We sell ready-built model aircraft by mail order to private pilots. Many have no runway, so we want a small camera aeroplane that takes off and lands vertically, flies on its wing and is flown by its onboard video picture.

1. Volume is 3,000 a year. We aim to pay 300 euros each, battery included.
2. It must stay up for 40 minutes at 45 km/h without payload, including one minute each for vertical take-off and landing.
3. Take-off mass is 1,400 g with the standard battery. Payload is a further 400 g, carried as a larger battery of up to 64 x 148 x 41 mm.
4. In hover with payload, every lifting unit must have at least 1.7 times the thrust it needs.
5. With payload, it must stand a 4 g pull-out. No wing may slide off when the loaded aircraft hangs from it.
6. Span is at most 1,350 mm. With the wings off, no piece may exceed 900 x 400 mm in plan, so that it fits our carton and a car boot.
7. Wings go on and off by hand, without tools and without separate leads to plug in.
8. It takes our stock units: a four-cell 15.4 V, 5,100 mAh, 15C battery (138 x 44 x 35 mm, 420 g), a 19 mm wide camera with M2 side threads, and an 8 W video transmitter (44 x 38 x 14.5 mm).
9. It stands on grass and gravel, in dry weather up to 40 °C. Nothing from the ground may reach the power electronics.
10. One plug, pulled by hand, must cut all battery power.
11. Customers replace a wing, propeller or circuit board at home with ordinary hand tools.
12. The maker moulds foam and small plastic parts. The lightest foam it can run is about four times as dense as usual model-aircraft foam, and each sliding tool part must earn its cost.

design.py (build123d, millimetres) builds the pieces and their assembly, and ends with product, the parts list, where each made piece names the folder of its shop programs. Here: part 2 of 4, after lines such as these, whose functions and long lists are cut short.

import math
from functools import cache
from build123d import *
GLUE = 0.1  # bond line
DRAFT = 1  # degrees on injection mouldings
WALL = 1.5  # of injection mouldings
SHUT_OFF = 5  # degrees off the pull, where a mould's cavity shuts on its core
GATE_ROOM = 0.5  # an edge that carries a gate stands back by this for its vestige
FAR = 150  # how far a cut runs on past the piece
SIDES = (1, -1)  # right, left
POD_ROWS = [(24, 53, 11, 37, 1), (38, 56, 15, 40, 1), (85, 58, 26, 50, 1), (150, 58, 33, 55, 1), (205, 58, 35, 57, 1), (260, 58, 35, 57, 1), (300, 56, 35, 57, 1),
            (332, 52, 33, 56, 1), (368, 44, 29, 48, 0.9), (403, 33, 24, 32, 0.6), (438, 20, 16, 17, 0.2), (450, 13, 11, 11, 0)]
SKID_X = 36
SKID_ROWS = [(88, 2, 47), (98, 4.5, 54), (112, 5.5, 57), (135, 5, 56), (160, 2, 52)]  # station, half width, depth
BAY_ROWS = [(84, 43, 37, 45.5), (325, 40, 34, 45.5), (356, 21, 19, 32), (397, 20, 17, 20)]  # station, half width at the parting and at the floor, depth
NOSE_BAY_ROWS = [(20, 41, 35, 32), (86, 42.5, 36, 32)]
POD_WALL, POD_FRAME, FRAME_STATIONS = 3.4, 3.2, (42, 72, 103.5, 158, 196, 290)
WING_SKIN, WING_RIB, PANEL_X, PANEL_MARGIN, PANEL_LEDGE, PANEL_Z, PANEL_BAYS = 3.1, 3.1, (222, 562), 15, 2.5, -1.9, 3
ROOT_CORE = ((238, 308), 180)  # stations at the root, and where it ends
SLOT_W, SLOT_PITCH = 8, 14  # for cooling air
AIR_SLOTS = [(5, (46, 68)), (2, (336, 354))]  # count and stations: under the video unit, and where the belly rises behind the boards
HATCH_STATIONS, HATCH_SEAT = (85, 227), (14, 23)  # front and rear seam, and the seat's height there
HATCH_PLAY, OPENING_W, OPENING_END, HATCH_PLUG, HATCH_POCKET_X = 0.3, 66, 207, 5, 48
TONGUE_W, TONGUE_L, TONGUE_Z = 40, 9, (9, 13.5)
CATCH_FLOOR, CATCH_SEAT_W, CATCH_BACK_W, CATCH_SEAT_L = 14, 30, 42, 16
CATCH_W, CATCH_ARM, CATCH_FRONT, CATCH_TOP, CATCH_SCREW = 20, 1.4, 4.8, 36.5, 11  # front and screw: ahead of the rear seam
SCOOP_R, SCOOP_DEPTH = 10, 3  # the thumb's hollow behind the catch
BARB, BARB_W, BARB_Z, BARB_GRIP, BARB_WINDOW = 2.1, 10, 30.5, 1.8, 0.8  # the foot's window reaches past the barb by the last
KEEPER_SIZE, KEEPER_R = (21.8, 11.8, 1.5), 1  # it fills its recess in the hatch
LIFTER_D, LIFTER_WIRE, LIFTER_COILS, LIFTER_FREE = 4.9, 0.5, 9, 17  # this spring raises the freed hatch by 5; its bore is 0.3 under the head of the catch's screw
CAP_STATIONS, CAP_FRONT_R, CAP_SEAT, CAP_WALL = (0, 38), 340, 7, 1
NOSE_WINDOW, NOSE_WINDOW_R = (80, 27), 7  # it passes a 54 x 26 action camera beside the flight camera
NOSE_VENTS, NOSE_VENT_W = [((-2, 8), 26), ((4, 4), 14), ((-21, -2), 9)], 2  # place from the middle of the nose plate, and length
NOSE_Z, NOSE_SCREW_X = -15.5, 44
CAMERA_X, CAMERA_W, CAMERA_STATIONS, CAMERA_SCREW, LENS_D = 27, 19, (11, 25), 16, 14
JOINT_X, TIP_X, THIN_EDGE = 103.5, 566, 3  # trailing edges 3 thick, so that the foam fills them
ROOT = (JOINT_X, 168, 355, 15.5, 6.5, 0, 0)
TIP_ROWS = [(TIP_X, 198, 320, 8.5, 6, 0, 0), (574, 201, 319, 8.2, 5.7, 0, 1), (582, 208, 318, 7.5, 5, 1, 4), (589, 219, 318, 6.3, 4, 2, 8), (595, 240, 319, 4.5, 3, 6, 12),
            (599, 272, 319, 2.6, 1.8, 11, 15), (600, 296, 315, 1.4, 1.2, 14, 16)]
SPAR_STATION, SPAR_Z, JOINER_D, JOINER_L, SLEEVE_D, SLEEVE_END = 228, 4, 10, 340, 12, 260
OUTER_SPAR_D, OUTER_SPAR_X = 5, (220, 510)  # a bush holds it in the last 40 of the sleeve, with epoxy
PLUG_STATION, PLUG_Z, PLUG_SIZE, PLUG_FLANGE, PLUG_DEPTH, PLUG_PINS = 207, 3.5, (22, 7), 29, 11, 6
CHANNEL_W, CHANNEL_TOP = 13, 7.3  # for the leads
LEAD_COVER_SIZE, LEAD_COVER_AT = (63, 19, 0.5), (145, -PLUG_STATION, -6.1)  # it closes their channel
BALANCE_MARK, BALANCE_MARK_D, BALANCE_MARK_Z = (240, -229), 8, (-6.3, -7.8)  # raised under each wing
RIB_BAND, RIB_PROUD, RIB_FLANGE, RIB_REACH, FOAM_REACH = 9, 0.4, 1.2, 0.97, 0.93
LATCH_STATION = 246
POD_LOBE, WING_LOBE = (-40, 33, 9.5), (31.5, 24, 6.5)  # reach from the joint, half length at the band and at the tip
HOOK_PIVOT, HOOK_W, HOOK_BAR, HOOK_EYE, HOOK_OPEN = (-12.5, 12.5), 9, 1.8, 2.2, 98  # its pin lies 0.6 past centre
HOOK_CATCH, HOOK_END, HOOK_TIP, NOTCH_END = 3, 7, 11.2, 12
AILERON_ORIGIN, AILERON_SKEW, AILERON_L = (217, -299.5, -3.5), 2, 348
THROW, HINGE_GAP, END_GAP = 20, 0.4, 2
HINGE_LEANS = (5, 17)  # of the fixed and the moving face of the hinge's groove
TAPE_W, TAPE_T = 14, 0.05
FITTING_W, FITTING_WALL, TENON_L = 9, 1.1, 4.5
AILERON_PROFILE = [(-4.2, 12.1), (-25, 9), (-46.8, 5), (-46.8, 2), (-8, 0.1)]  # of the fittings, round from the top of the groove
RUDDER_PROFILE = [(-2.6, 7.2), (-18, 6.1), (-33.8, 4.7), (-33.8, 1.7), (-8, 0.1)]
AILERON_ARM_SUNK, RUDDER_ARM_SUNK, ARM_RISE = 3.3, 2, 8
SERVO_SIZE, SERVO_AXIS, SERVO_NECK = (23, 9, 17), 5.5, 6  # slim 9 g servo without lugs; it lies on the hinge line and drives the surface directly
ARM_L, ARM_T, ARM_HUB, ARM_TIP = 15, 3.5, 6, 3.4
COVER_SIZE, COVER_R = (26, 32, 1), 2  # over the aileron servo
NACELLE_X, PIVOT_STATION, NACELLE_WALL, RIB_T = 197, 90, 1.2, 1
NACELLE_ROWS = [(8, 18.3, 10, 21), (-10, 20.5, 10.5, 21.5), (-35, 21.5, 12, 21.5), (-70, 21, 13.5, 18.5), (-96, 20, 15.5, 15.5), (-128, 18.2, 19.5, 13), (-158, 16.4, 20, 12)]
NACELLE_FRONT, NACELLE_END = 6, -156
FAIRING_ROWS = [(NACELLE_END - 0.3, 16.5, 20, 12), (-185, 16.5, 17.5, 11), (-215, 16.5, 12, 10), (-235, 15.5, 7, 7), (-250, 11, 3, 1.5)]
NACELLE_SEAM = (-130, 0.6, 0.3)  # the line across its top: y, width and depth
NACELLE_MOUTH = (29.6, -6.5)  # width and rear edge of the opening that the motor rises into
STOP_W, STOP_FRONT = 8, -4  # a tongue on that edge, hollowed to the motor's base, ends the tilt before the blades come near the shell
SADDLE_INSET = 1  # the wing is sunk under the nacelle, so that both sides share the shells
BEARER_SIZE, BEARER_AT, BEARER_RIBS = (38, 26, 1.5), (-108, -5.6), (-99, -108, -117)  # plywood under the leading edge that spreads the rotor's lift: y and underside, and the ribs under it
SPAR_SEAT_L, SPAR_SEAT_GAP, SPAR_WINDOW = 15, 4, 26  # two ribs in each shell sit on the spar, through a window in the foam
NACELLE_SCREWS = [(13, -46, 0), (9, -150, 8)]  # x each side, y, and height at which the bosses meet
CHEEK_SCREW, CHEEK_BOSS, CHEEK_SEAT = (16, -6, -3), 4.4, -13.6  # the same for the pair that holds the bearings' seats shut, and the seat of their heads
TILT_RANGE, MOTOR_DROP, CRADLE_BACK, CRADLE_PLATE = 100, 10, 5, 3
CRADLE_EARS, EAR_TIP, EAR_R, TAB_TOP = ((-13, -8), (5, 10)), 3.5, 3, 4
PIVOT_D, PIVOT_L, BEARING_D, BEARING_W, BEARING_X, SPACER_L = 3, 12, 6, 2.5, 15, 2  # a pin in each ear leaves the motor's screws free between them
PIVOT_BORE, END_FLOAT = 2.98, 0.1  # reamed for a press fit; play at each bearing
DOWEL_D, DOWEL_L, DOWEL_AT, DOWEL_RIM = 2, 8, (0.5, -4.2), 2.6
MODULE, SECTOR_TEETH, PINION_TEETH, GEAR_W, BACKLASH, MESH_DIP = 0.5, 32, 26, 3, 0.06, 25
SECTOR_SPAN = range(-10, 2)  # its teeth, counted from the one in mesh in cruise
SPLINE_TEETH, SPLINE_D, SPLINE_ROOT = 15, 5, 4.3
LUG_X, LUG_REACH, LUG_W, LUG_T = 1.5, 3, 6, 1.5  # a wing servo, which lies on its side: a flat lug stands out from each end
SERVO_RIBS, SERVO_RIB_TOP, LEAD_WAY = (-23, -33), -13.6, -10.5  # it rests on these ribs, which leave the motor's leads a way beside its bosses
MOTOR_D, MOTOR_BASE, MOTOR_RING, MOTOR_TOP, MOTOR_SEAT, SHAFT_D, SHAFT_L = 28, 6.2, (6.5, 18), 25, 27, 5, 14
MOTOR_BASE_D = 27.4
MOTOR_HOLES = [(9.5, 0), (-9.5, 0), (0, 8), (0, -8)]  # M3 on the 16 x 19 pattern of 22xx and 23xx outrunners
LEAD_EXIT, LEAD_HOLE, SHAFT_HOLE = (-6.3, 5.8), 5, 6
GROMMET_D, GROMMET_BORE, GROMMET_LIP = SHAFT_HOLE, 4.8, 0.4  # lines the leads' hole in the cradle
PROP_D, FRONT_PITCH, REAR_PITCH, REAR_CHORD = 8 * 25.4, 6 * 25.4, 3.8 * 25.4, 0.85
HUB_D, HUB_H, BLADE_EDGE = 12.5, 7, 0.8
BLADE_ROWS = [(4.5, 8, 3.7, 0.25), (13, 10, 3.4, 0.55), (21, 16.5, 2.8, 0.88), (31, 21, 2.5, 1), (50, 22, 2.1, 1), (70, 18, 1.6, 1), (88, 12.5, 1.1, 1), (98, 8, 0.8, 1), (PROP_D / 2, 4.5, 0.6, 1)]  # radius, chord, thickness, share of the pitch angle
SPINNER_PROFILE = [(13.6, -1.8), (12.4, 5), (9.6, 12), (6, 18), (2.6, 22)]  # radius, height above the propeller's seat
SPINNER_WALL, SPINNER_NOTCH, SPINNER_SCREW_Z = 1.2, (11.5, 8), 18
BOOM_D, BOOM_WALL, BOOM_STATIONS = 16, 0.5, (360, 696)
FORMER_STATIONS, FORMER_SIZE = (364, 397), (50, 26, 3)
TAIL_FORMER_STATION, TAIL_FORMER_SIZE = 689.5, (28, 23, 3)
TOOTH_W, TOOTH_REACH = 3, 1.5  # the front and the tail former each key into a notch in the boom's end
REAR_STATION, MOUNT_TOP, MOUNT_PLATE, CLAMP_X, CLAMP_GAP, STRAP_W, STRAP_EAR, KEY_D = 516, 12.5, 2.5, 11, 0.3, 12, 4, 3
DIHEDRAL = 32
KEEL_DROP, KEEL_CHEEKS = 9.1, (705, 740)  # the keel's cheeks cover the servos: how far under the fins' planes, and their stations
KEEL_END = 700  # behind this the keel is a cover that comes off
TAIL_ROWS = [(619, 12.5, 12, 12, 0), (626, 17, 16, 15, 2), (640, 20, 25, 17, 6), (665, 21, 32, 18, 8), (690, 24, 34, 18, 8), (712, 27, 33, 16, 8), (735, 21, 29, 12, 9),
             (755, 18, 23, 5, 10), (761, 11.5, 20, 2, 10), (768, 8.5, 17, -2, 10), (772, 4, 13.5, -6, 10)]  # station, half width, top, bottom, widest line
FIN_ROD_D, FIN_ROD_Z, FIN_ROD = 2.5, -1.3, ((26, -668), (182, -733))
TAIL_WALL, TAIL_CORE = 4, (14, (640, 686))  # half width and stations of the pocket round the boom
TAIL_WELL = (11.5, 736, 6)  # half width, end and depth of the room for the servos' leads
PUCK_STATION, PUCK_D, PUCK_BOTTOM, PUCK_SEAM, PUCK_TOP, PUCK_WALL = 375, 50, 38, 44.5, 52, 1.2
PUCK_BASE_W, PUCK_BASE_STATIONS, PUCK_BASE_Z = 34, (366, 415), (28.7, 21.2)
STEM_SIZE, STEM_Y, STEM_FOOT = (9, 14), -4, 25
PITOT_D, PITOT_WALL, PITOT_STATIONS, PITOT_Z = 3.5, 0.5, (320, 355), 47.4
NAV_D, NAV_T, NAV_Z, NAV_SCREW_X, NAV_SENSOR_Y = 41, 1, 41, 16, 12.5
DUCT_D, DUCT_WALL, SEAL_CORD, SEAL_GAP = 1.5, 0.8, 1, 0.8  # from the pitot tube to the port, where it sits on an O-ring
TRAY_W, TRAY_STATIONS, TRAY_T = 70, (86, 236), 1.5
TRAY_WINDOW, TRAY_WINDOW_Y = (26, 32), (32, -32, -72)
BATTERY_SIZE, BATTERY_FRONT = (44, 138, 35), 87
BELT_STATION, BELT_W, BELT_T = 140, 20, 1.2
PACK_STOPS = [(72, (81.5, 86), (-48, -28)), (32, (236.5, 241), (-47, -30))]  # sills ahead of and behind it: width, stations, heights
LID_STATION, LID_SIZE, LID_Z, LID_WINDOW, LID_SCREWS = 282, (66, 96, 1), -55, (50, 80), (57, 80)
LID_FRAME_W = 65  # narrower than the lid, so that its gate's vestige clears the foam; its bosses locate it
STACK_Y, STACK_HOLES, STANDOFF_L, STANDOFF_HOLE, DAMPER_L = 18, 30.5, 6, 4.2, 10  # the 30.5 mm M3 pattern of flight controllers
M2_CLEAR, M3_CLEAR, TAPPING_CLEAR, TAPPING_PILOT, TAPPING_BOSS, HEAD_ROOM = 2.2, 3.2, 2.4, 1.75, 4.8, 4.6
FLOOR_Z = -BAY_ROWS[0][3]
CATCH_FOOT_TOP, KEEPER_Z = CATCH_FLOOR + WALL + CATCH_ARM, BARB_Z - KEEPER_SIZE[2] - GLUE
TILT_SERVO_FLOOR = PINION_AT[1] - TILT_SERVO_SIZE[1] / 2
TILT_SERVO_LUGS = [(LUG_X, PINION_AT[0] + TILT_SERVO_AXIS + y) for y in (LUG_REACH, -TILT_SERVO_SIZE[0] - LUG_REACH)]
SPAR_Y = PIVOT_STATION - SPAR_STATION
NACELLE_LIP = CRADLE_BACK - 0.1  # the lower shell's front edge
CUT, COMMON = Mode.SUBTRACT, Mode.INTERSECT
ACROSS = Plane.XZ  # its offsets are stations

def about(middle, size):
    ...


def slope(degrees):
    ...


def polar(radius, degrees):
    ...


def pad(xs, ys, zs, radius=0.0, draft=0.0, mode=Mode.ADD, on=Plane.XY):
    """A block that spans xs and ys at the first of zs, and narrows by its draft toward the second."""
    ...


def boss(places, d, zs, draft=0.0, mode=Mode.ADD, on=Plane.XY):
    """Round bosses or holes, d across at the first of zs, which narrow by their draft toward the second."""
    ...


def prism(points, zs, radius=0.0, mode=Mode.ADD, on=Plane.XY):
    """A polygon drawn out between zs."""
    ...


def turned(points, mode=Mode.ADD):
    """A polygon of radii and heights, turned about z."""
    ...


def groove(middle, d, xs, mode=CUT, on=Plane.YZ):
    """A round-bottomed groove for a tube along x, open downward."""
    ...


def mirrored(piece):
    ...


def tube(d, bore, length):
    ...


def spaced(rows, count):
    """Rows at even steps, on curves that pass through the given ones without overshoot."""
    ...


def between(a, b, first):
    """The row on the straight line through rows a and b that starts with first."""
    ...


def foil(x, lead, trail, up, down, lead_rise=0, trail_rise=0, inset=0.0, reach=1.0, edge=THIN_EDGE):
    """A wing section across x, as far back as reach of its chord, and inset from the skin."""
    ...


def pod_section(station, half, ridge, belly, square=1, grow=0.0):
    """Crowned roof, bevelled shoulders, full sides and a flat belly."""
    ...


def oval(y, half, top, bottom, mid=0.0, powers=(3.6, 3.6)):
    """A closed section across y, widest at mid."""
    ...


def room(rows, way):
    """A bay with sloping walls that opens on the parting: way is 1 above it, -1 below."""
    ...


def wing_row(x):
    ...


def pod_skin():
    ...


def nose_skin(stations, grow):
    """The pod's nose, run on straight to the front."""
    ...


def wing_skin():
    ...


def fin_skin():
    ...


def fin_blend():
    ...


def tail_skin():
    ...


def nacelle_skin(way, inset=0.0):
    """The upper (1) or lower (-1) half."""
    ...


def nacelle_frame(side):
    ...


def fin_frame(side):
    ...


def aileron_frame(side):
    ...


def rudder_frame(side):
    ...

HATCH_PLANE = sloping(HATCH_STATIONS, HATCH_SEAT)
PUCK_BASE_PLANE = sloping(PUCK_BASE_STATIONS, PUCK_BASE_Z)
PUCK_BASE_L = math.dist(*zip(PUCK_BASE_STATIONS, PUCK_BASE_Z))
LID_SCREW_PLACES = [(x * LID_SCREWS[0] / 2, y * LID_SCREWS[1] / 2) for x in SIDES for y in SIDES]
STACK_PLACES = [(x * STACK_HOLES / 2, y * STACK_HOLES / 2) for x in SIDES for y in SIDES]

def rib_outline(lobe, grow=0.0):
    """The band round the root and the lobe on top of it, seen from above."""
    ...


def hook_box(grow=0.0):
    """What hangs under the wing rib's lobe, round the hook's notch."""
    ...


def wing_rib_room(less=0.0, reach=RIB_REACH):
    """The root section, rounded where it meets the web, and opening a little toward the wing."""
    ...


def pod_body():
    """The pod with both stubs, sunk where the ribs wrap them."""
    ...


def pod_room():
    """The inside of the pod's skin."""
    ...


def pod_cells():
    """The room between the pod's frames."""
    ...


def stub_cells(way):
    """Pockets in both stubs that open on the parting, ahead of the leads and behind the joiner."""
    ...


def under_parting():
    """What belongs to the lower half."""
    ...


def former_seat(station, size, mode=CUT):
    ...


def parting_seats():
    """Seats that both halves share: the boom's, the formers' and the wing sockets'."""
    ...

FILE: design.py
@cache
def make_lower_pod():
    skid = Solid.make_loft([Wire([Edge.make_ellipse(half, (deep - 38) / 2, Plane((SKID_X, -station, -(deep + 38) / 2), (1, 0, 0), (0, -1, 0)))]) for station, half, deep in spaced(SKID_ROWS, 9)])
    with BuildPart() as cells:
        add(pod_cells())
        pad(about(0, LID_SIZE[0] + 2 * POD_WALL), about(-LID_STATION, LID_SIZE[1] + 2 * POD_WALL), (FLOOR_Z, -FAR), mode=CUT)
    with BuildPart() as pod:
        add(pod_body())
        add(under_parting(), mode=COMMON)
        add([skid, skid.mirror(Plane.YZ)])
        add(cells.part, mode=CUT)
        add(stub_cells(-1), mode=CUT)
        add(room(BAY_ROWS, -1), mode=CUT)
        add(room(NOSE_BAY_ROWS, -1), mode=CUT)
        parting_seats()
        boss([(-SPAR_STATION, SPAR_Z)], JOINER_D + 2 * GLUE, about(0, 2 * JOINT_X), mode=CUT, on=Plane.YZ)
        for width, stations, heights in PACK_STOPS:
            pad(about(0, width), [-station for station in stations], heights, 2)
        for count, stations in AIR_SLOTS:
            for k in range(count):
                pad(about((k - (count - 1) / 2) * SLOT_PITCH, SLOT_W), [-station for station in stations], (-20, -60), 3, mode=CUT)
        pad(about(0, LID_SIZE[0] + 0.6), about(-LID_STATION, LID_SIZE[1] + 0.6), (-70, LID_Z + LID_SIZE[2] + WALL + GLUE), 5.3, mode=CUT)
        pad(about(0, LID_WINDOW[0]), about(-LID_STATION, LID_WINDOW[1]), (-70, -30), 3, mode=CUT)
        for x, y in LID_SCREW_PLACES:
            pad(about(x - math.copysign(2, x), TAPPING_BOSS + 4.6), about(y - LID_STATION, TAPPING_BOSS + 0.6), (-70, -30), 2, mode=CUT)
    return pod.part


@cache
def make_hatch():
    front, rear = HATCH_STATIONS[0] + HATCH_PLAY, HATCH_STATIONS[1] - HATCH_PLAY
    with BuildPart() as plug:
        pad(about(0, FAR), (20, -2 * FAR), (-HATCH_PLUG, 1), on=HATCH_PLANE)
        pad(about(0, OPENING_W - 2 * HATCH_PLAY), (-front, -OPENING_END + 2), (0, 40), 5, mode=COMMON)
    with BuildPart() as hatch:
        add(pod_skin())
        pad(about(0, FAR), (-front, -rear), (0, 60), mode=COMMON)
        split(bisect_by=HATCH_PLANE, keep=Keep.TOP)
        with BuildPart(mode=CUT):  # pockets in both shoulders
            for side in SIDES:
                pad((side * (OPENING_W / 2 + 1), side * HATCH_POCKET_X), (-front - 4 * POD_WALL, -rear + POD_WALL), (0, 40), 3)
            add(pod_room(), mode=COMMON)
        add(plug.part)
        with BuildPart(mode=CUT):
            add(pod_room())
            pad(about(0, OPENING_W - 2 * POD_WALL), (-front - 2 * POD_WALL, -OPENING_END + 2 + POD_WALL), (0, 40), 3, mode=COMMON)
        pad(about(0, TONGUE_W), (-front + TONGUE_L, -front - 5), TONGUE_Z, 3)
        pad(about(0, CATCH_W + 2), (-HATCH_STATIONS[1] + CATCH_SEAT_L + 1, -rear - 1), (0, BARB_Z), mode=CUT)
        pad(about(0, CATCH_W + 1), (-HATCH_STATIONS[1] + CATCH_FRONT + BARB + 0.5, -rear - 1), (0, 60), mode=CUT)
    return hatch.part


def make_catch_seat():
    """Its origin is on the hatch's rear seam, in the chord plane. Its back ends the arm's travel."""
    top = POD_ROWS[4][2] - 0.5
    with BuildPart() as seat:
        pad(about(0, CATCH_BACK_W), (0, -WALL), (CATCH_FLOOR, top), draft=DRAFT / 2)
        prism([(-CATCH_BACK_W, top - 5), (0, top - 0.1), (CATCH_BACK_W, top - 5), (0, top + 5)], about(0, 10), mode=CUT, on=ACROSS)
        pad(about(0, CATCH_SEAT_W), (CATCH_SEAT_L - GATE_ROOM, -WALL / 2), (CATCH_FLOOR, CATCH_FLOOR + WALL))
        boss([(0, CATCH_SCREW)], TAPPING_BOSS, (CATCH_FLOOR, CATCH_FLOOR - 4.5), DRAFT)
        boss([(0, CATCH_SCREW)], TAPPING_PILOT, (CATCH_FLOOR - 5, CATCH_FLOOR + 2), mode=CUT)
        boss([(0, POD_ROWS[4][2] + SCOOP_R - SCOOP_DEPTH)], 2 * SCOOP_R, about(0, 10), mode=CUT, on=ACROSS)
    return seat.part


def make_hatch_catch():
    """A spring arm on a foot: a thumb pushes it back to free the hatch. Its origin is the catch seat's."""
    foot = CATCH_FLOOR + WALL
    with BuildPart() as catch:
        pad(about(0, CATCH_W), (CATCH_FRONT, CATCH_FRONT - CATCH_ARM), (foot, CATCH_TOP), draft=DRAFT / 2)
        pad(about(0, CATCH_W), (CATCH_FRONT - CATCH_ARM / 2, CATCH_SEAT_L - 1), (foot, foot + CATCH_ARM))
        pad(about(0, BARB_W + 2 * BARB_WINDOW), (CATCH_FRONT, CATCH_FRONT + BARB + BARB_WINDOW), (foot - 1, foot + 2), mode=CUT)  # window for the steel under the barb
        prism([(CATCH_FRONT - 0.5, BARB_Z), (CATCH_FRONT + BARB, BARB_Z), (CATCH_FRONT + BARB, BARB_Z + 1), (CATCH_FRONT - 0.5, CATCH_TOP - 0.3)], about(0, BARB_W), on=Plane.YZ)
        boss([(0, CATCH_SCREW)], TAPPING_CLEAR, (foot - 1, foot + 2), mode=CUT)
    return catch.part


def make_hatch_keeper():
    with BuildPart() as keeper:
        pad(about(0, KEEPER_SIZE[0]), about(0, KEEPER_SIZE[1]), (0, KEEPER_SIZE[2]), KEEPER_R)
    return keeper.part


def make_hatch_spring():
    """Its lower end coil grips the head of the catch's screw, so that it stays when the hatch is off; its upper one bears on the keeper."""
    return tube(LIFTER_D, LIFTER_D - 2 * LIFTER_WIRE, KEEPER_Z - CATCH_FOOT_TOP)


def nose_outline(station, grow):
    """The nose plate's outline, at a station."""
    return Face(pod_section(*between(*POD_ROWS[:2], 1), grow=grow)).moved(Pos(0, 1 - station))


@cache
def make_nose_cap():
    screws = [(side * NOSE_SCREW_X, NOSE_Z) for side in SIDES]
    with BuildPart() as inside:
        add(nose_skin((CAP_SEAT + WALL, CAP_STATIONS[1] + 1), 2 * GLUE))
        for x, z in screws:
            pad((x - math.copysign(3.2, x), x + math.copysign(12, x)), about(z, 6.4), (CAP_SEAT, CAP_SEAT + 5), 3, DRAFT, CUT, ACROSS)
    with BuildPart() as cap:
        add(nose_skin(CAP_STATIONS, CAP_WALL + 2 * GLUE))
        boss([(0, -CAP_FRONT_R - 0.01)], 2 * CAP_FRONT_R, about(0, FAR), mode=COMMON)
        add(inside.part, mode=CUT)
        loft([nose_outline(CAP_SEAT, -0.2), nose_outline(-1, 0)], ruled=True, mode=CUT)
        pad(about(0, NOSE_WINDOW[0]), about(NOSE_Z, NOSE_WINDOW[1]), (CAP_SEAT - 1, CAP_SEAT + 3), NOSE_WINDOW_R, mode=CUT, on=ACROSS)
        boss(screws, 3, (CAP_SEAT - 1, CAP_SEAT + 6), mode=CUT, on=ACROSS)  # for the inserts
    return cap.part


def make_nose_plate():
    face = CAP_SEAT - WALL
    with BuildPart() as plate:
        extrude(nose_outline(CAP_SEAT, -0.5), amount=WALL, dir=(0, 1, 0))
        split(bisect_by=Plane.XY.offset(plate.part.bounding_box().min.Z + GATE_ROOM / 2), keep=Keep.TOP)  # a flat for the gate
        boss([(CAMERA_X, NOSE_Z)], LENS_D + 4, (face, face - 1.2), 20, on=ACROSS)
        for side in SIDES:  # ears that carry the camera
            pad(about(CAMERA_X + side * (CAMERA_W + WALL) / 2, WALL), about(NOSE_Z, 8), (CAP_SEAT, CAMERA_SCREW + 3), draft=DRAFT / 2, on=ACROSS)
        pad(about(CAMERA_X, 2 * CAMERA_W), about(NOSE_Z, M2_CLEAR), (CAMERA_SCREW - M2_CLEAR / 2, CAMERA_SCREW + 4), draft=-DRAFT, mode=CUT, on=ACROSS)
        boss([(CAMERA_X, NOSE_Z)], LENS_D + 0.6, (0, CAP_SEAT + 1), mode=CUT, on=ACROSS)
        boss([(side * NOSE_SCREW_X, NOSE_Z) for side in SIDES], M2_CLEAR, (0, CAP_SEAT + 1), mode=CUT, on=ACROSS)
        for (x, z), length in NOSE_VENTS:
            pad(about(x, length), about(NOSE_Z + z, NOSE_VENT_W), (0, CAP_SEAT + 1), 0.9, mode=CUT, on=ACROSS)
    return plate.part


def tray_outline():
    """Its origin is under the middle of the strap."""
    front, rear = (BELT_STATION - station for station in TRAY_STATIONS)
    with BuildSketch() as outline:
        with Locations((0, (front + rear) / 2)):
            RectangleRounded(TRAY_W, front - rear, 4)
        with GridLocations(BATTERY_SIZE[0] + 3, 0, 2, 1):
            SlotOverall(BELT_W + 5, 3, rotation=90, mode=CUT)
        with Locations(*[(0, y) for y in TRAY_WINDOW_Y]):
            RectangleRounded(*TRAY_WINDOW, 6, mode=CUT)
    return outline.sketch


def make_battery_tray():
    with BuildPart() as tray:
        extrude(tray_outline(), amount=TRAY_T)
    return tray.part


def former(size, keyed):
    with BuildPart() as plate:
        with BuildSketch():
            RectangleRounded(*size[:2], 2)
            Circle(BOOM_D / 2 + GLUE, mode=CUT)
            if keyed:
                with Locations((0, BOOM_D / 2)):
                    Rectangle(TOOTH_W, 2 * TOOTH_REACH)
        extrude(amount=size[2])
    return plate.part


def make_boom_former():
    return former(FORMER_SIZE, False)


def make_front_former():
    return former(FORMER_SIZE, True)


def make_tail_former():
    return former(TAIL_FORMER_SIZE, True)


def make_lid_frame():
    with BuildPart() as frame:
        pad(about(0, LID_FRAME_W), about(0, LID_SIZE[1]), (0, WALL), 5)
        pad(about(0, LID_WINDOW[0]), about(0, LID_WINDOW[1]), (0, WALL), 3, mode=CUT)
        boss(LID_SCREW_PLACES, TAPPING_BOSS, (WALL, 6), DRAFT)
        boss(LID_SCREW_PLACES, TAPPING_PILOT, (0, 6), 0.6 * DRAFT, CUT)
    return frame.part


def make_belly_lid():
    """It is shut under the boards, and carries the heat of the speed controllers and the power board outside."""
    with BuildPart() as lid:
        with BuildSketch():
            RectangleRounded(*LID_SIZE[:2], 5)
            with Locations(*LID_SCREW_PLACES):
                Circle(TAPPING_CLEAR / 2, mode=CUT)
            with Locations((0, STACK_Y)):
                with Locations(*STACK_PLACES):
                    Circle(STANDOFF_HOLE / 2, mode=CUT)
        extrude(amount=LID_SIZE[2])
    return lid.part


# Wings and tail. These cuts are drawn in a hinge frame.
def behind_hinge(xs, lean, gap):
    """All that lies behind one face of the hinge's groove; lean and gap are + ahead of the hinge."""
    with BuildPart() as behind:
        prism([(gap, -20), (gap, 0), (gap + 30 * slope(lean), 30), (-80, 30), (-80, -20)], xs, on=Plane.YZ)
    return behind.part


def tape_land(xs):
    with BuildPart() as land:
        pad(xs, about(0, TAPE_W + 1), (TAPE_T / 2, -5))
    return land.part


def servo_face(sunk):
    """Where the top of a servo's case lies along the hinge."""
    return sunk - ARM_T - SERVO_NECK


def servo_pocket(sunk):
    """Open downward: room for the case, its neck and the fitting's hub."""
    face, (length, thick, high) = servo_face(sunk), SERVO_SIZE
    with BuildPart() as pocket:
        pad((face + GLUE, face - high - GLUE), (-SERVO_AXIS - GLUE, length - SERVO_AXIS + GLUE), (thick / 2 + GLUE, -thick / 2 - GLUE))
        groove((0, 0), ARM_HUB + 2 * FITTING_WALL + 1, (face, FITTING_W - TENON_L + 1), Mode.ADD)
    return pocket.part


def profile_face(profile, x, inset=0.0):
    """A fitting's outline across the hinge, at x."""
    with BuildSketch(Plane.YZ.offset(x)) as outline:
        Polygon((-HINGE_GAP, TAPE_T / 2), *profile, align=None)
        if inset:
            offset(amount=-inset, kind=Kind.INTERSECTION)
    return outline.sketch.face()


def tenon(profile, less):
    """The end of the foam that goes into the fitting."""
    end = profile[2][0] + 17
    with BuildPart() as plug:
        loft([profile_face(profile, FITTING_W + 0.5, FITTING_WALL + less), profile_face(profile, FITTING_W - TENON_L + less, FITTING_WALL + less + 0.1)], ruled=True)
        pad((end + less, 5), (-5, 20), (FITTING_W + 1, 0), draft=DRAFT, mode=COMMON, on=Plane.YZ)
    return plug.part


def arm_outline(grow):
    """A servo arm's outline, along +x."""
    hub, tip = ARM_HUB / 2 + grow, ARM_TIP / 2 + grow
    sine = (hub - tip) / ARM_L
    cosine = math.sqrt(1 - sine**2)
    with BuildSketch() as outline:
        with BuildLine():
            ThreePointArc((hub * sine, hub * cosine), (-hub, 0), (hub * sine, -hub * cosine))
            ThreePointArc((ARM_L + tip * sine, tip * cosine), (ARM_L + tip, 0), (ARM_L + tip * sine, -tip * cosine))
            for side in SIDES:
                Line((hub * sine, side * hub * cosine), (ARM_L + tip * sine, side * tip * cosine))
        make_face()
    return outline.sketch.face()


def arm_plane(x, side=1):
    """Across the hinge at x: the arm points back and a little up."""
    return Plane((side * x, 0, 0), (0, -math.cos(math.radians(ARM_RISE)), math.sin(math.radians(ARM_RISE))), (side, 0, 0))


def fitting(profile, sunk):
    """It caps the surface's inner end; the servo's arm lies in its inner face and turns it."""
    with BuildPart() as cap:
        loft([profile_face(profile, 0), profile_face(profile, FITTING_W, 0.1)], ruled=True)
        loft([arm_plane(0) * arm_outline(FITTING_WALL + GLUE), arm_plane(FITTING_W - TENON_L) * arm_outline(FITTING_WALL)], ruled=True)
        loft([arm_plane(0) * arm_outline(GLUE), arm_plane(sunk) * arm_outline(0.03)], ruled=True, mode=CUT)
        add(tenon(profile, 0), mode=CUT)
    return cap.part


def surface(skin, end, profile):
    """The part of a skin behind the hinge, from the fitting to end."""
    with BuildPart() as flap:
        add(skin)
        add(behind_hinge((FITTING_W + GLUE, end), -HINGE_LEANS[1], -HINGE_GAP), mode=COMMON)
        add(tape_land((0, end + 1)), mode=CUT)
        add(tenon(profile, GLUE))
    return flap.part


def saddle():
    """The wing's section where a nacelle grips it, in the nacelle's frame."""
    row = wing_row(NACELLE_X + NACELLE_ROWS[2][1])
    return Solid.extrude(Face(foil(-40, row[1] - PIVOT_STATION, row[2] - PIVOT_STATION, *row[3:], inset=SADDLE_INSET, reach=0.8)), (80, 0, 0))


def bearer_room(grow):
    """The bearer's place, in the nacelle's frame."""
    (width, length, thick), (y, z) = BEARER_SIZE, BEARER_AT
    return about(0, width + 2 * grow), about(y, length + 2 * grow), (z, z + thick + grow)


def bearer_seat(mode):
    """Across the lower shell's walls and ribs."""
    _, ys, (low, _) = bearer_room(GLUE)
    pad(about(0, 80), ys, (low, 1), draft=-SHUT_OFF, mode=mode)


def make_nacelle_bearer():
    return flat_cover(BEARER_SIZE)


def panel_corners(less):
    """The lower skin's insert, from behind the leading edge to ahead of the aileron's hinge."""
    ends = PANEL_X[0] + less, PANEL_X[1] - less
    hinge = lambda x: AILERON_ORIGIN[1] + (x - AILERON_ORIGIN[0]) * slope(AILERON_SKEW)
    return [(x, -wing_row(x)[1] - PANEL_MARGIN - less) for x in ends] + [(x, hinge(x) + TAPE_W / 2 + 3.5 + less) for x in ends[::-1]]


def wing_cells():
    """Open downward, between the ribs and on both sides of the spar's web."""
    with BuildPart() as cells:
        prism(panel_corners(PANEL_LEDGE), (PANEL_Z - 1, 20))
        pad((PANEL_X[0], OUTER_SPAR_X[1] + 4), about(-SPAR_STATION, OUTER_SPAR_D + 2 * WING_SKIN), (-20, 20), mode=CUT)
        pad((PANEL_X[0], SLEEVE_END + 4), about(-SPAR_STATION, SLEEVE_D + 2 * WING_SKIN), (-20, 20), mode=CUT)
        for k in range(1, PANEL_BAYS):
            pad(about(PANEL_X[0] + k * (PANEL_X[1] - PANEL_X[0]) / PANEL_BAYS, WING_RIB), (0, -2 * ROOT[2]), (-20, 20), mode=CUT)
        add(Solid.make_loft([foil(*row[:4], 12, inset=WING_SKIN, reach=0.8) for row in (ROOT, TIP_ROWS[0])], ruled=True), mode=COMMON)
    return cells.part


def root_core():
    (front, rear), end = ROOT_CORE
    with BuildPart() as core:
        add(Solid.make_loft([foil(*wing_row(x), inset=WING_SKIN + more, reach=0.85) for x, more in ((JOINT_X, 1.7), (end, 1.7))], ruled=True))
        prism([(JOINT_X, -front), (end, -front - 2), (end, -rear + 2), (JOINT_X, -rear)], (-20, 20), mode=COMMON)
        pad((JOINT_X, end), about(-LATCH_STATION, HOOK_W + 2 * (WALL + WING_SKIN + 1)), (HOOK_TIP - WALL - WING_SKIN - 0.5, 20), mode=CUT)  # under the latch
    return core.part


@cache
def make_right_wing_panel():
    with BuildPart() as panel:
        prism(panel_corners(GLUE), (PANEL_Z - GLUE, -20), 4)
        add(wing_skin(), mode=COMMON)
        boss([BALANCE_MARK], BALANCE_MARK_D, BALANCE_MARK_Z, 45)
    return panel.part


def make_left_wing_panel():
    return mirrored(make_right_wing_panel())

@cache
def make_right_wing():
    hinge, nacelle = aileron_frame(1), nacelle_frame(1)
    with BuildPart() as rib_seat:
        add(rib_outline(WING_LOBE, GLUE))
        add(wing_rib_room(GLUE, FOAM_REACH), mode=CUT)
        add(hook_box(GLUE))
    with BuildPart() as nacelle_seat:
        prism([(side * (half + 0.3), min(max(y, NACELLE_END - 0.3), 0)) for side in SIDES for y, half, *_ in NACELLE_ROWS[2:][::side]], (-30, 30))
        add(saddle(), mode=CUT)
        for side in SIDES:
            x, y, _ = NACELLE_SCREWS[1]
            boss([(side * x, y)], HEAD_ROOM + 3.6, (-30, 30))
        pad(about(0, SPAR_WINDOW), (SPAR_Y + SPAR_SEAT_L / 2 + 1, y), (-30, 30))
        xs, ys, (_, top) = bearer_room(GLUE)
        pad(xs, ys, (top, -30))
    face = servo_face(AILERON_ARM_SUNK)
    with BuildPart() as wing:
        add(wing_skin())
        add(rib_seat.part, mode=CUT)
        add(nacelle * nacelle_seat.part, mode=CUT)
        add(nacelle * Solid.make_loft([oval(*row) for row in spaced(FAIRING_ROWS, 16)]))
        add(hinge * behind_hinge((-END_GAP, AILERON_L + END_GAP), HINGE_LEANS[0], HINGE_GAP), mode=CUT)
        add(hinge * tape_land((0, AILERON_L)), mode=CUT)
        add(hinge * servo_pocket(AILERON_ARM_SUNK), mode=CUT)
        pad((face + 7, face + 1 - COVER_SIZE[0] - 1), about(SERVO_SIZE[0] / 2 - SERVO_AXIS, COVER_SIZE[1] + 1), (-SERVO_SIZE[1] / 2, -20), mode=CUT, on=Plane(hinge))
        prism(panel_corners(0), (PANEL_Z, -20), 4, CUT)
        add([wing_cells(), root_core()], mode=CUT)
        groove((-SPAR_STATION, SPAR_Z), SLEEVE_D + 2 * GLUE, (JOINT_X, SLEEVE_END + 0.5))
        groove((-SPAR_STATION, SPAR_Z), OUTER_SPAR_D + 2 * GLUE, (SLEEVE_END, OUTER_SPAR_X[1] + 0.5))
        pad((JOINT_X, JOINT_X + PLUG_DEPTH + 4), (-PLUG_STATION + PLUG_FLANGE / 2 + 0.5, -SPAR_STATION), (-20, CHANNEL_TOP), mode=CUT)
        prism([(JOINT_X, -PLUG_STATION - CHANNEL_W / 2), (NACELLE_X - 14, -PLUG_STATION - CHANNEL_W / 2), (NACELLE_X - 6, -SPAR_STATION), (NACELLE_X + 8, -SPAR_STATION), (NACELLE_X + 8, -ROOT[1]),
               (NACELLE_X - 6, -ROOT[1]), (NACELLE_X - 6, -PLUG_STATION + 14), (NACELLE_X - 14, -PLUG_STATION + CHANNEL_W / 2), (JOINT_X, -PLUG_STATION + CHANNEL_W / 2)], (CHANNEL_TOP, -20), mode=CUT)
        pad((NACELLE_X - 6, NACELLE_X + 8), (-ROOT[1], -PLUG_STATION + 8), (0, 20), mode=CUT)  # inside the nacelle the channel is open above
        pad(about(NACELLE_X, 4), (-SPAR_STATION, AILERON_ORIGIN[1] + 10), (-1, -20), mode=CUT)  # for the aileron servo's lead
        pad(about(LEAD_COVER_AT[0], LEAD_COVER_SIZE[0] + 1), about(LEAD_COVER_AT[1], LEAD_COVER_SIZE[1] + 1), (LEAD_COVER_AT[2] + LEAD_COVER_SIZE[2], -20), mode=CUT)
    return wing.part


def make_left_wing():
    return mirrored(make_right_wing())


@cache
def make_right_aileron():
    return surface(aileron_frame(1).inverse() * wing_skin(), AILERON_L, AILERON_PROFILE)


def make_left_aileron():
    return mirrored(make_right_aileron())


def make_right_aileron_fitting():
    return fitting(AILERON_PROFILE, AILERON_ARM_SUNK)


def make_left_aileron_fitting():
    return mirrored(make_right_aileron_fitting())


def flat_cover(size):
    with BuildPart() as cover:
        pad(about(0, size[0]), about(0, size[1]), (0, size[2]), COVER_R)
    return cover.part


def make_servo_cover():
    return flat_cover(COVER_SIZE)


def make_lead_cover():
    return flat_cover(LEAD_COVER_SIZE)


@cache
def make_right_ruddervator():
    return surface(rudder_frame(1).inverse() * fin_frame(1) * fin_skin(), 2 * FAR, RUDDER_PROFILE)


def make_left_ruddervator():
    return mirrored(make_right_ruddervator())


def make_right_tail_fitting():
    return fitting(RUDDER_PROFILE, RUDDER_ARM_SUNK)


def make_left_tail_fitting():
    return mirrored(make_right_tail_fitting())


def fin_rod_plane(side):
    """Across a fin's rod at its inner end; x is level."""
    inner, outer = ((fin_frame(side) * Pos(side * x, y, FIN_ROD_Z)).position for x, y in FIN_ROD)
    return Plane(inner, Vector(0, 0, 1).cross(outer - inner), outer - inner)


def under_vee(drop, floor=0.0):
    """All that lies under both fins' planes, lowered by drop."""
    knee = (drop + floor) / slope(DIHEDRAL)
    half = [(knee, floor), (2 * FAR, 2 * FAR * slope(DIHEDRAL) - drop), (2 * FAR, -FAR)]
    with BuildPart() as under:
        prism([*half, *[(-x, z) for x, z in half[::-1]]], (TAIL_ROWS[0][0] - 60, TAIL_ROWS[-1][0] + 80), on=ACROSS)
    return under.part


def under_seam():
    """What belongs to the keel."""
    (front, rear), lean = KEEL_CHEEKS, FAR * slope(SHUT_OFF)
    with BuildPart() as keel:
        add(under_vee(KEEL_DROP))
        prism([(-front, -FAR / 2), (-front, 0), (-front - lean, FAR), (-rear + lean, FAR), (-rear, 0), (-rear, -FAR / 2)], about(0, FAR), mode=COMMON, on=Plane.YZ)
        pad(about(0, FAR), (-TAIL_ROWS[0][0] + 5, -front), (0, -FAR / 2))
    return keel.part


def tail_room(less=0.0):
    """The inside of the body's skin."""
    wall = TAIL_WALL - less
    return Solid.make_loft([oval(-station, half - wall, top - wall, bottom - wall, mid, (2.2, 2.6)) for station, half, top, bottom, mid in spaced(TAIL_ROWS[1:8], 14)])


def tail_cells():
    with BuildPart() as cells:
        pad(about(0, 2 * TAIL_CORE[0]), [-station for station in TAIL_CORE[1]], about(0, FAR))
        pad(about(0, 2 * TAIL_WELL[0]), (-BOOM_STATIONS[1], -TAIL_WELL[1]), (0, FAR))
        add(tail_room(), mode=COMMON)
    return cells.part


@cache
def tail_body():
    """The body with both fins, and the room in it for boom, servos and leads."""
    hinge = rudder_frame(1)
    clearance = hinge * behind_hinge((-END_GAP - 0.3, 2 * FAR), HINGE_LEANS[0], HINGE_GAP)
    with BuildPart() as fin:
        add([fin_frame(1) * fin_skin(), fin_frame(1) * fin_blend()])
        add(hinge * behind_hinge((-FAR, 2 * FAR), HINGE_LEANS[0], HINGE_GAP + 0.05), mode=CUT)
        add(hinge * tape_land((FITTING_W, 2 * FAR)), mode=CUT)
        groove((0, 0), FIN_ROD_D + 2 * GLUE, (-0.5, math.dist(*FIN_ROD) + 0.5), on=fin_rod_plane(1))
    pocket = hinge * servo_pocket(RUDDER_ARM_SUNK)
    with BuildPart() as body:
        add(tail_skin())
        add([clearance, clearance.mirror(Plane.YZ)], mode=CUT)
        add([fin.part, fin.part.mirror(Plane.YZ)])
        add([pocket, pocket.mirror(Plane.YZ)], mode=CUT)
        boss([(0, 0)], BOOM_D + 2 * GLUE, (TAIL_ROWS[0][0] - 1, BOOM_STATIONS[1]), mode=CUT, on=ACROSS)
        pad(about(0, 2 * TAIL_WELL[0]), (-BOOM_STATIONS[1], -TAIL_WELL[1]), about(0, 2 * TAIL_WELL[2]), mode=CUT)
        add(tail_cells(), mode=CUT)
        former_seat(TAIL_FORMER_STATION, TAIL_FORMER_SIZE)
    return body.part


@cache
def make_v_tail():
    with BuildPart() as tail:
        add(tail_body())
        add(under_seam(), mode=CUT)
    return tail.part


def keel_between(stations):
    with BuildPart() as keel:
        add(tail_body())
        add(under_seam(), mode=COMMON)
        pad(about(0, FAR), [-station for station in stations], about(0, FAR), mode=COMMON)
    return keel.part


@cache
def make_tail_keel():
    return keel_between((TAIL_ROWS[0][0] - 1, KEEL_END))


@cache
def make_tail_cover():
    """Under both tail servos and their plugs."""
    return keel_between((KEEL_END + HATCH_PLAY, KEEL_CHEEKS[1] + 1))


# Nacelles, in the frame of their pivot
CHEEK_PLACES = [(side * CHEEK_SCREW[0], CHEEK_SCREW[1]) for side in SIDES]


def spar_ribs(way, end, mode=Mode.ADD):
    """Two ribs from the spar's sleeve to the height end; the lower ones run on into the rear bosses."""
    x, y, _ = NACELLE_SCREWS[1]
    ys = SPAR_Y + SPAR_SEAT_L / 2, SPAR_Y - SPAR_SEAT_L / 2 if way > 0 else y
    for side in SIDES:
        pad(about(side * x, NACELLE_WALL), ys, (SPAR_Z + way * SPAR_SEAT_GAP / 2, end), draft=-DRAFT / 2, mode=mode)


def nacelle_room(way):
    """The inside of a shell, less its bosses and the ribs that carry the bearings."""
    with BuildPart() as inside:
        add(nacelle_skin(way, NACELLE_WALL))
        for x, y, meet in NACELLE_SCREWS:
            boss([(x, y), (-x, y)], TAPPING_BOSS if way > 0 else HEAD_ROOM + 2.2, (meet, way * 30), -0.7 * DRAFT, CUT)
        if way < 0:
            boss(TILT_SERVO_LUGS, TAPPING_BOSS, (TILT_SERVO_FLOOR, -30), -DRAFT, CUT)
            rib = lambda xs, ys, top: pad(xs, ys, (top, -30), draft=-DRAFT / 2, mode=CUT)
            rib(about(LUG_X, RIB_T), [y for _, y in TILT_SERVO_LUGS], TILT_SERVO_FLOOR)
            rib((LUG_X, 30), about(TILT_SERVO_LUGS[0][1], RIB_T), SERVO_RIB_TOP)
            for y in SERVO_RIBS:
                for xs in ((LUG_X, 30), (LEAD_WAY, -30)):
                    rib(xs, about(y, RIB_T), TILT_SERVO_FLOOR)
            for y in BEARER_RIBS:
                rib(about(0, 60), about(y, RIB_T), BEARER_AT[1] + 1)
            spar_ribs(way, -30, CUT)
            skin = inside.faces().sort_by(SortBy.AREA)[-1]
            fillet(skin.inner_wires().edges(), NACELLE_WALL / 2)  # at the roots of ribs and bosses
            boss(CHEEK_PLACES, HEAD_ROOM + 2.2, (CHEEK_SEAT + NACELLE_WALL, -30), -DRAFT, CUT)
        for side in SIDES:
            pad((side * BEARING_X, side * 30), about(0, BEARING_D + 3), (-way * 4, way * 30), draft=-DRAFT / 2, mode=CUT)
        boss(CHEEK_PLACES, CHEEK_BOSS, (CHEEK_SCREW[2], way * 30), -DRAFT / 2, CUT)
    return inside.part


def screw_wells():
    """In the lower shell's underside."""
    with BuildPart() as wells:
        for x, y, meet in NACELLE_SCREWS:
            boss([(x, y), (-x, y)], HEAD_ROOM, (meet - 2, -30), -DRAFT / 2)
        boss(CHEEK_PLACES, HEAD_ROOM, (CHEEK_SEAT, -30), -DRAFT / 2)
    return wells.part


def spar_seats(way):
    """The ribs that reach from a shell, through the wing's window, to the spar's sleeve."""
    with BuildPart() as seats:
        spar_ribs(way, 30 if way > 0 else -ROOT[4])
        if way > 0:
            add(nacelle_skin(way, NACELLE_WALL / 2), mode=COMMON)
        boss([(SPAR_Y, SPAR_Z)], SLEEVE_D, about(0, 60), mode=CUT, on=Plane.YZ)
    return seats.part


def nacelle_shell(way, front):
    with BuildPart() as shell:
        add(nacelle_skin(way))
        pad(about(0, 60), (front, NACELLE_END), (0, way * 30), mode=COMMON)
        add(nacelle_room(way), mode=CUT)
        with BuildPart(mode=CUT):
            add(saddle())
            x, y, meet = NACELLE_SCREWS[1]
            boss([(x, y), (-x, y)], HEAD_ROOM + 3.4, (meet, way * 30), mode=CUT)
        add(spar_seats(way))
        boss([(0, 0)], BEARING_D, about(0, 2 * (BEARING_X + BEARING_W + END_FLOAT)), mode=CUT, on=Plane.YZ)
        boss([(0, 0)], BEARING_D - 1.2, about(0, 2 * (BEARING_X + BEARING_W + END_FLOAT + 0.4)), mode=CUT, on=Plane.YZ)  # clears the inner rings
    return shell.part


def raised_motor(mode):
    """The room of the motor's base at full tilt."""
    boss([(0, 0)], MOTOR_BASE_D, (0, MOTOR_BASE), mode=mode, on=Plane(Rot(TILT_RANGE, 0, 0) * MOTOR_PLANE.location))


@cache
def make_nacelle_top():
    """The tongue in its mouth is the motor's stop at full tilt."""
    with BuildPart() as shell:
        add(nacelle_shell(1, NACELLE_FRONT))
        with BuildPart(mode=CUT):
            pad(about(0, NACELLE_MOUTH[0]), (NACELLE_MOUTH[1], 20), (-1, 20), 4)
            pad(about(0, STOP_W), (NACELLE_MOUTH[1], STOP_FRONT), (-1, 20), mode=CUT)
        raised_motor(CUT)
        with BuildPart(mode=CUT):
            y, width, depth = NACELLE_SEAM
            pad(about(0, 60), about(y, width), (0, 30))
            add(nacelle_skin(1, depth), mode=CUT)
        for x, y, meet in NACELLE_SCREWS:
            boss([(x, y), (-x, y)], TAPPING_PILOT + 0.05, (meet, meet + 8.5), 0.6 * DRAFT, CUT)
        boss(CHEEK_PLACES, CHEEK_BOSS - 0.1, (0, CHEEK_SCREW[2]), DRAFT / 2)  # these locate the lower shell
        boss(CHEEK_PLACES, TAPPING_PILOT + 0.05, (CHEEK_SCREW[2], CHEEK_SCREW[2] + 6.5), 0.6 * DRAFT, CUT)
    return shell.part


@cache
def make_nacelle_bottom():
    """Its front edge is the cradle's stop in cruise."""
    with BuildPart() as shell:
        add(nacelle_shell(-1, NACELLE_LIP))
        x, y, meet = NACELLE_SCREWS[1]
        boss([(x, y), (-x, y)], HEAD_ROOM + 2.2, (meet, 0), -DRAFT / 2)  # these two rise through the wing, behind its spar
        add(screw_wells(), mode=CUT)
        for x, y, meet in NACELLE_SCREWS:
            boss([(x, y), (-x, y)], TAPPING_CLEAR, (meet + 1, meet - 3), mode=CUT)
        boss(CHEEK_PLACES, CHEEK_BOSS + 0.1, (CHEEK_SCREW[2], 1), -DRAFT, CUT)
        boss(CHEEK_PLACES, TAPPING_CLEAR, (CHEEK_SCREW[2] + 1, CHEEK_SEAT - 1), -DRAFT / 2, CUT)
        boss(TILT_SERVO_LUGS, TAPPING_PILOT + 0.05, (TILT_SERVO_FLOOR, TILT_SERVO_FLOOR - 6.5), 0.6 * DRAFT, CUT)
        bearer_seat(CUT)
        pad(about(0, 6.4), about(CRADLE_BACK, 5), (-MOTOR_DROP, -30), 1, mode=CUT)  # clears a motor screw's head
    return shell.part


MOTOR_PLANE = Plane((0, CRADLE_BACK + CRADLE_PLATE, -MOTOR_DROP), (1, 0, 0), (0, 1, 0))  # the motor's base on its cradle


def cradle_outline():
    """The plate, in the motor's plane: a disc, and a tab that carries the ears."""
    left, right = CRADLE_EARS[0][0], CRADLE_EARS[1][1]
    with BuildSketch() as outline:
        Circle(MOTOR_D / 2)
        with Locations(((left + right) / 2, -(MOTOR_DROP + TAB_TOP) / 2)):
            Rectangle(right - left, MOTOR_DROP + TAB_TOP)
        fillet(outline.vertices().filter_by(lambda v: abs(abs(v.X - (left + right) / 2) - (right - left) / 2) < 0.01 and -MOTOR_DROP - TAB_TOP + 1 < v.Y < -1), 3.5)
    return outline.sketch.face()


EAR_BOTTOM = DOWEL_AT[1] - DOWEL_RIM


def ear_outline():
    """In y and z: a lug round the pivot and the dowel."""
    with BuildSketch() as outline:
        with Locations(((CRADLE_BACK + 1 - EAR_TIP) / 2, (TAB_TOP + EAR_BOTTOM) / 2)):
            Rectangle(CRADLE_BACK + 1 + EAR_TIP, TAB_TOP - EAR_BOTTOM)
        fillet(outline.vertices().group_by(Axis.X)[0], EAR_R)
    return outline.sketch.face()


def make_cradle():
    with BuildPart() as cradle:
        extrude(MOTOR_PLANE * cradle_outline(), amount=CRADLE_PLATE, dir=(0, -1, 0))
        for inner, outer in CRADLE_EARS:
            extrude(Plane.YZ.offset(inner) * ear_outline(), amount=outer - inner, dir=(1, 0, 0))
        boss(MOTOR_HOLES, M3_CLEAR, (1, -CRADLE_PLATE), mode=CUT, on=MOTOR_PLANE)
        boss([(0, 0)], SHAFT_HOLE, (1, -CRADLE_PLATE), mode=CUT, on=MOTOR_PLANE)
        boss([LEAD_EXIT], GROMMET_D, (1, -CRADLE_PLATE), mode=CUT, on=MOTOR_PLANE)
        boss([(0, 0)], PIVOT_BORE, about(0, 2 * BEARING_X), mode=CUT, on=Plane.YZ)
        boss([DOWEL_AT], DOWEL_D, (0, BEARING_X), mode=CUT, on=Plane.YZ)
    return cradle.part


def teeth(count, angles, whole):
    """The edges of 20 degree involute teeth at those angles, and the root lands between them."""
    pitch = MODULE * count / 2
    base, root, tip = pitch * math.cos(math.radians(20)), pitch - 1.25 * MODULE, pitch + MODULE
    involute = lambda radius: math.degrees(math.tan(math.acos(base / radius)) - math.acos(base / radius)) if radius > base else 0
    half = lambda radius: 90 / count - math.degrees(BACKLASH / 2 / pitch) + involute(pitch) - involute(radius)
    edges = []
    for k, angle in enumerate(angles):
        for side in SIDES:
            edges.append(Edge.make_three_point_arc(*[polar(radius, angle + side * half(radius)) for radius in (root, pitch, tip)]))
        edges.append(Edge.make_line(polar(tip, angle - half(tip)), polar(tip, angle + half(tip))))
        if whole or k:
            edges.append(Edge.make_line(polar(root, angle - 360 / count + half(root)), polar(root, angle - half(root))))
    return edges, polar(root, angles[0] - half(root)), polar(root, angles[-1] + half(root))


def spline_outline(grow=0.0):
    """The 15-tooth output spline of mini servos."""
    pitch = 360 / SPLINE_TEETH
    corners = ((SPLINE_ROOT, -0.36), (SPLINE_D, -0.14), (SPLINE_D, 0.14), (SPLINE_ROOT, 0.36))
    return Face(Wire.make_polygon([polar(d / 2 + grow, MESH_DIP + (k + share) * pitch) for k in range(SPLINE_TEETH) for d, share in corners]))


def make_tilt_sector():
    """Its x and y are the nacelle's y and z. The dowel turns the cradle with it."""
    edges, first, last = teeth(SECTOR_TEETH, [180 + MESH_DIP + k * 360 / SECTOR_TEETH for k in SECTOR_SPAN], False)
    corners = [last, (-2, EAR_BOTTOM), (DOWEL_AT[0] + DOWEL_RIM, EAR_BOTTOM), (DOWEL_AT[0] + DOWEL_RIM, TAB_TOP), first]
    with BuildPart() as sector:
        extrude(Face(Wire([*edges, *(Edge.make_line(a, b) for a, b in zip(corners, corners[1:]))])), amount=GEAR_W, dir=(0, 0, 1))
        fillet(sector.edges().filter_by(Axis.Z).group_by(Axis.X)[-1], 1.5)
        boss([(0, 0)], PIVOT_D + 0.05, (0, GEAR_W), mode=CUT)
        boss([DOWEL_AT], DOWEL_D + 0.05, (0, GEAR_W), mode=CUT)
    return sector.part


def make_tilt_pinion():
    edges, *_ = teeth(PINION_TEETH, [MESH_DIP + (k + 0.5) * 360 / PINION_TEETH for k in range(PINION_TEETH)], True)
    with BuildPart() as pinion:
        extrude(Face(Wire(edges)), amount=GEAR_W, dir=(0, 0, 1))
        extrude(spline_outline(0.03), amount=GEAR_W, dir=(0, 0, 1), mode=CUT)
    return pinion.part


# Propellers: the seat is at z = 0, the blades lie along x, and a right-hand one turns anticlockwise seen from above
def blade_rows(pitch, width):
    """Radius, chord, thickness and angle."""
    return [(r, chord * (width if r > 15 else 1), thick, share * math.degrees(math.atan(pitch / (2 * math.pi * max(r, 12))))) for r, chord, thick, share in BLADE_ROWS]


def blade_section(r, chord, thick, angle):
    return Pos(0, 0, HUB_H / 2) * Rot(angle, 0, 0) * foil(r, -0.45 * chord, 0.55 * chord, 0.7 * thick, 0.3 * thick, edge=BLADE_EDGE)


def propeller(pitch, width):
    blade = Solid.make_loft([blade_section(*row) for row in spaced(blade_rows(pitch, width), 18)])
    with BuildPart() as prop:
        for end in (0, HUB_H):
            boss([(0, 0)], HUB_D, (HUB_H / 2, end), DRAFT)
        add([blade, blade.rotate(Axis.Z, 180)])
        boss([(0, 0)], SHAFT_D + 0.1, (0, HUB_H), mode=CUT)
    return prop.part


@cache
def make_right_propeller():
    return propeller(FRONT_PITCH, 1)


def make_left_propeller():
    return mirrored(make_right_propeller())


@cache
def make_rear_propeller():
    return propeller(REAR_PITCH, REAR_CHORD)


def spinner_body(inset=0.0):
    points = [(r - inset * (1 + 0.014 * z), z) for r, z in SPINNER_PROFILE]
    with BuildPart() as body:
        with BuildSketch(Plane.XZ):
            with BuildLine():
                Spline(*points)
                Polyline(points[-1], (0, points[-1][1]), (0, points[0][1]), points[0])
            make_face()
        revolve(axis=Axis.Z)
    return body.part


def spinner_notches(mode):
    width, top = SPINNER_NOTCH
    pad(about(0, 2 * MOTOR_D), about(0, width), (top, SPINNER_PROFILE[0][1]), draft=-3 * DRAFT, mode=mode)


def make_spinner():
    """A screw in the shaft's end holds it; its notches straddle the blades."""
    top = SPINNER_PROFILE[-1][1]
    with BuildPart() as spinner:
        add(spinner_body())
        with BuildPart(mode=CUT):
            add(spinner_body(SPINNER_WALL))
            split(bisect_by=Plane.XY.offset(SPINNER_SCREW_Z - 2), keep=Keep.BOTTOM)
            boss([(0, 0)], SHAFT_D + 0.4, (SHAFT_L, top), -DRAFT, CUT)
        spinner_notches(CUT)
        boss([(0, 0)], 4, (SPINNER_SCREW_Z, top + 1), -DRAFT, CUT)
        boss([(0, 0)], M2_CLEAR, (0, top), mode=CUT)
    return spinner.part


# Rear motor's mount: the origin is on the boom's axis
REAR_MOTOR_PLANE = Plane.XY.offset(MOUNT_TOP).rotated((0, 0, 45))
CLAMP_PLACES = [(side * CLAMP_X, 0) for side in SIDES]


def make_motor_saddle():
    with BuildPart() as mount:
        boss([(0, 0)], MOTOR_D, (CLAMP_GAP, MOUNT_TOP), DRAFT)
        boss([(0, 0)], BOOM_D, about(0, 2 * MOTOR_D), mode=CUT, on=ACROSS)
        boss(MOTOR_HOLES, 6.1, (-MOUNT_PLATE, -MOUNT_TOP), -DRAFT / 2, CUT, REAR_MOTOR_PLANE)
        boss(MOTOR_HOLES, M3_CLEAR, (0, -MOUNT_TOP), mode=CUT, on=REAR_MOTOR_PLANE)
        boss([(0, 0)], SHAFT_HOLE, (MOUNT_TOP, 0), -DRAFT, CUT)
        pad(about(0, LEAD_HOLE), (math.hypot(*LEAD_EXIT) - LEAD_HOLE / 2, MOTOR_D), (MOUNT_TOP, 0), 2, -DRAFT, CUT)
        for side in SIDES:  # these keep the wall even
            pad((side * 4.2, side * 9), about(0, 2.6), (MOUNT_TOP, 0), 1, DRAFT, CUT)
        boss(CLAMP_PLACES, TAPPING_PILOT, (0, MOUNT_TOP), mode=CUT)
    return mount.part


def make_boom_strap():
    """Two screws draw it and the saddle onto the boom; its peg keeps the motor upright."""
    with BuildPart() as strap:
        boss([(0, 0)], BOOM_D + 2 * WALL, about(0, 2 * STRAP_W), on=ACROSS)
        pad(about(0, 2 * MOTOR_D), about(0, 2 * STRAP_W), (0, -STRAP_EAR))
        pad(about(0, MOTOR_D), about(0, STRAP_W), (-CLAMP_GAP, -BOOM_D), 3, DRAFT, COMMON)
        boss([(0, 0)], BOOM_D, about(0, 2 * STRAP_W), mode=CUT, on=ACROSS)
        boss([(0, 0)], KEY_D - 0.1, (-BOOM_D / 2 - 0.5, -BOOM_D / 2 + BOOM_WALL + 0.2))
        boss(CLAMP_PLACES, TAPPING_CLEAR, (0, -BOOM_D), mode=CUT)
    return strap.part


# Navigation puck: the origin is under its middle, in the chord plane
NAV_SCREW_PLACES = [(side * NAV_SCREW_X, 0) for side in SIDES]


def stem(grow, zs, mode=Mode.ADD):
    """The post, which narrows downward from the dish."""
    grow -= (PUCK_BOTTOM - zs[0]) * slope(DRAFT)
    pad(about(0, STEM_SIZE[0] + 2 * grow), about(STEM_Y, STEM_SIZE[1] + 2 * grow), zs, STEM_SIZE[0] / 2 + grow - 0.5, DRAFT, mode)


def make_puck_base():
    with BuildPart() as base:
        on = Plane(Pos(0, PUCK_STATION) * PUCK_BASE_PLANE.location)
        pad(about(0, PUCK_BASE_W), (0, -PUCK_BASE_L), (0, -WALL), 3, on=on)
        stem(WALL + GLUE, (STEM_FOOT + 2, STEM_FOOT - 3))
        stem(GLUE, (PUCK_BOTTOM, STEM_FOOT - 1.5), CUT)
        stem(-PUCK_WALL, (STEM_FOOT, STEM_FOOT - 4), CUT)
        boss(NAV_SCREW_PLACES, HEAD_ROOM, (STEM_FOOT - 5, PUCK_BOTTOM), mode=CUT)  # a driver reaches the dish's screws
    return base.part


def pitot_way(end=PUCK_D):
    """The tube's socket in the cap, and the duct that runs on to the sensor's port."""
    socket = PUCK_STATION - PITOT_STATIONS[1]
    with BuildPart() as way:
        boss([(0, PITOT_Z)], PITOT_D + 0.1, (-socket, -end), on=ACROSS)
        boss([(0, PITOT_Z)], DUCT_D, (-socket, -NAV_SENSOR_Y - 0.5), on=ACROSS)
    return way.part


def make_puck_dish():
    r, wall = PUCK_D / 2, PUCK_WALL
    with BuildPart() as dish:
        turned([(0, PUCK_BOTTOM), (r - 4, PUCK_BOTTOM), (r - 0.2, PUCK_BOTTOM + 3), (r, PUCK_SEAM), (0, PUCK_SEAM)])
        with BuildPart(mode=CUT) as inside:
            turned([(0, PUCK_BOTTOM + wall), (r - 4.4, PUCK_BOTTOM + wall), (r - wall - 0.2, PUCK_BOTTOM + 3.6), (r - wall, PUCK_SEAM), (0, PUCK_SEAM)])
            boss(NAV_SCREW_PLACES, HEAD_ROOM + 2.2, (PUCK_BOTTOM + wall / 2, NAV_Z), DRAFT, CUT)
            floor, knee = inside.edges().filter_by(GeomType.CIRCLE).group_by(Axis.Z)[0:3:2]
            fillet(floor + knee, wall / 2)
        stem(0, (PUCK_BOTTOM, STEM_FOOT - 1.5))
        stem(-wall, (PUCK_BOTTOM + wall + 0.5, STEM_FOOT - 2), CUT)
        boss(NAV_SCREW_PLACES, HEAD_ROOM, (PUCK_BOTTOM, NAV_Z - wall), mode=CUT)
        boss(NAV_SCREW_PLACES, TAPPING_CLEAR, (PUCK_BOTTOM, NAV_Z), mode=CUT)
    return dish.part


def puck_dome(inset):
    r, top = PUCK_D / 2 - inset, PUCK_TOP - inset
    with BuildPart() as dome:
        with BuildSketch(Plane.XZ) as outline:
            with BuildLine():
                Polyline((0, top), (0, PUCK_SEAM), (r, PUCK_SEAM), (r - 0.15, top - 2))
                TangentArc((0, top), (r - 0.15, top - 2), tangent=(1, 0))
            make_face()
            fillet(outline.vertices().sort_by_distance((r, top - 2))[0], 2.5 - inset)
        revolve(axis=Axis.Z)
    return dome.part
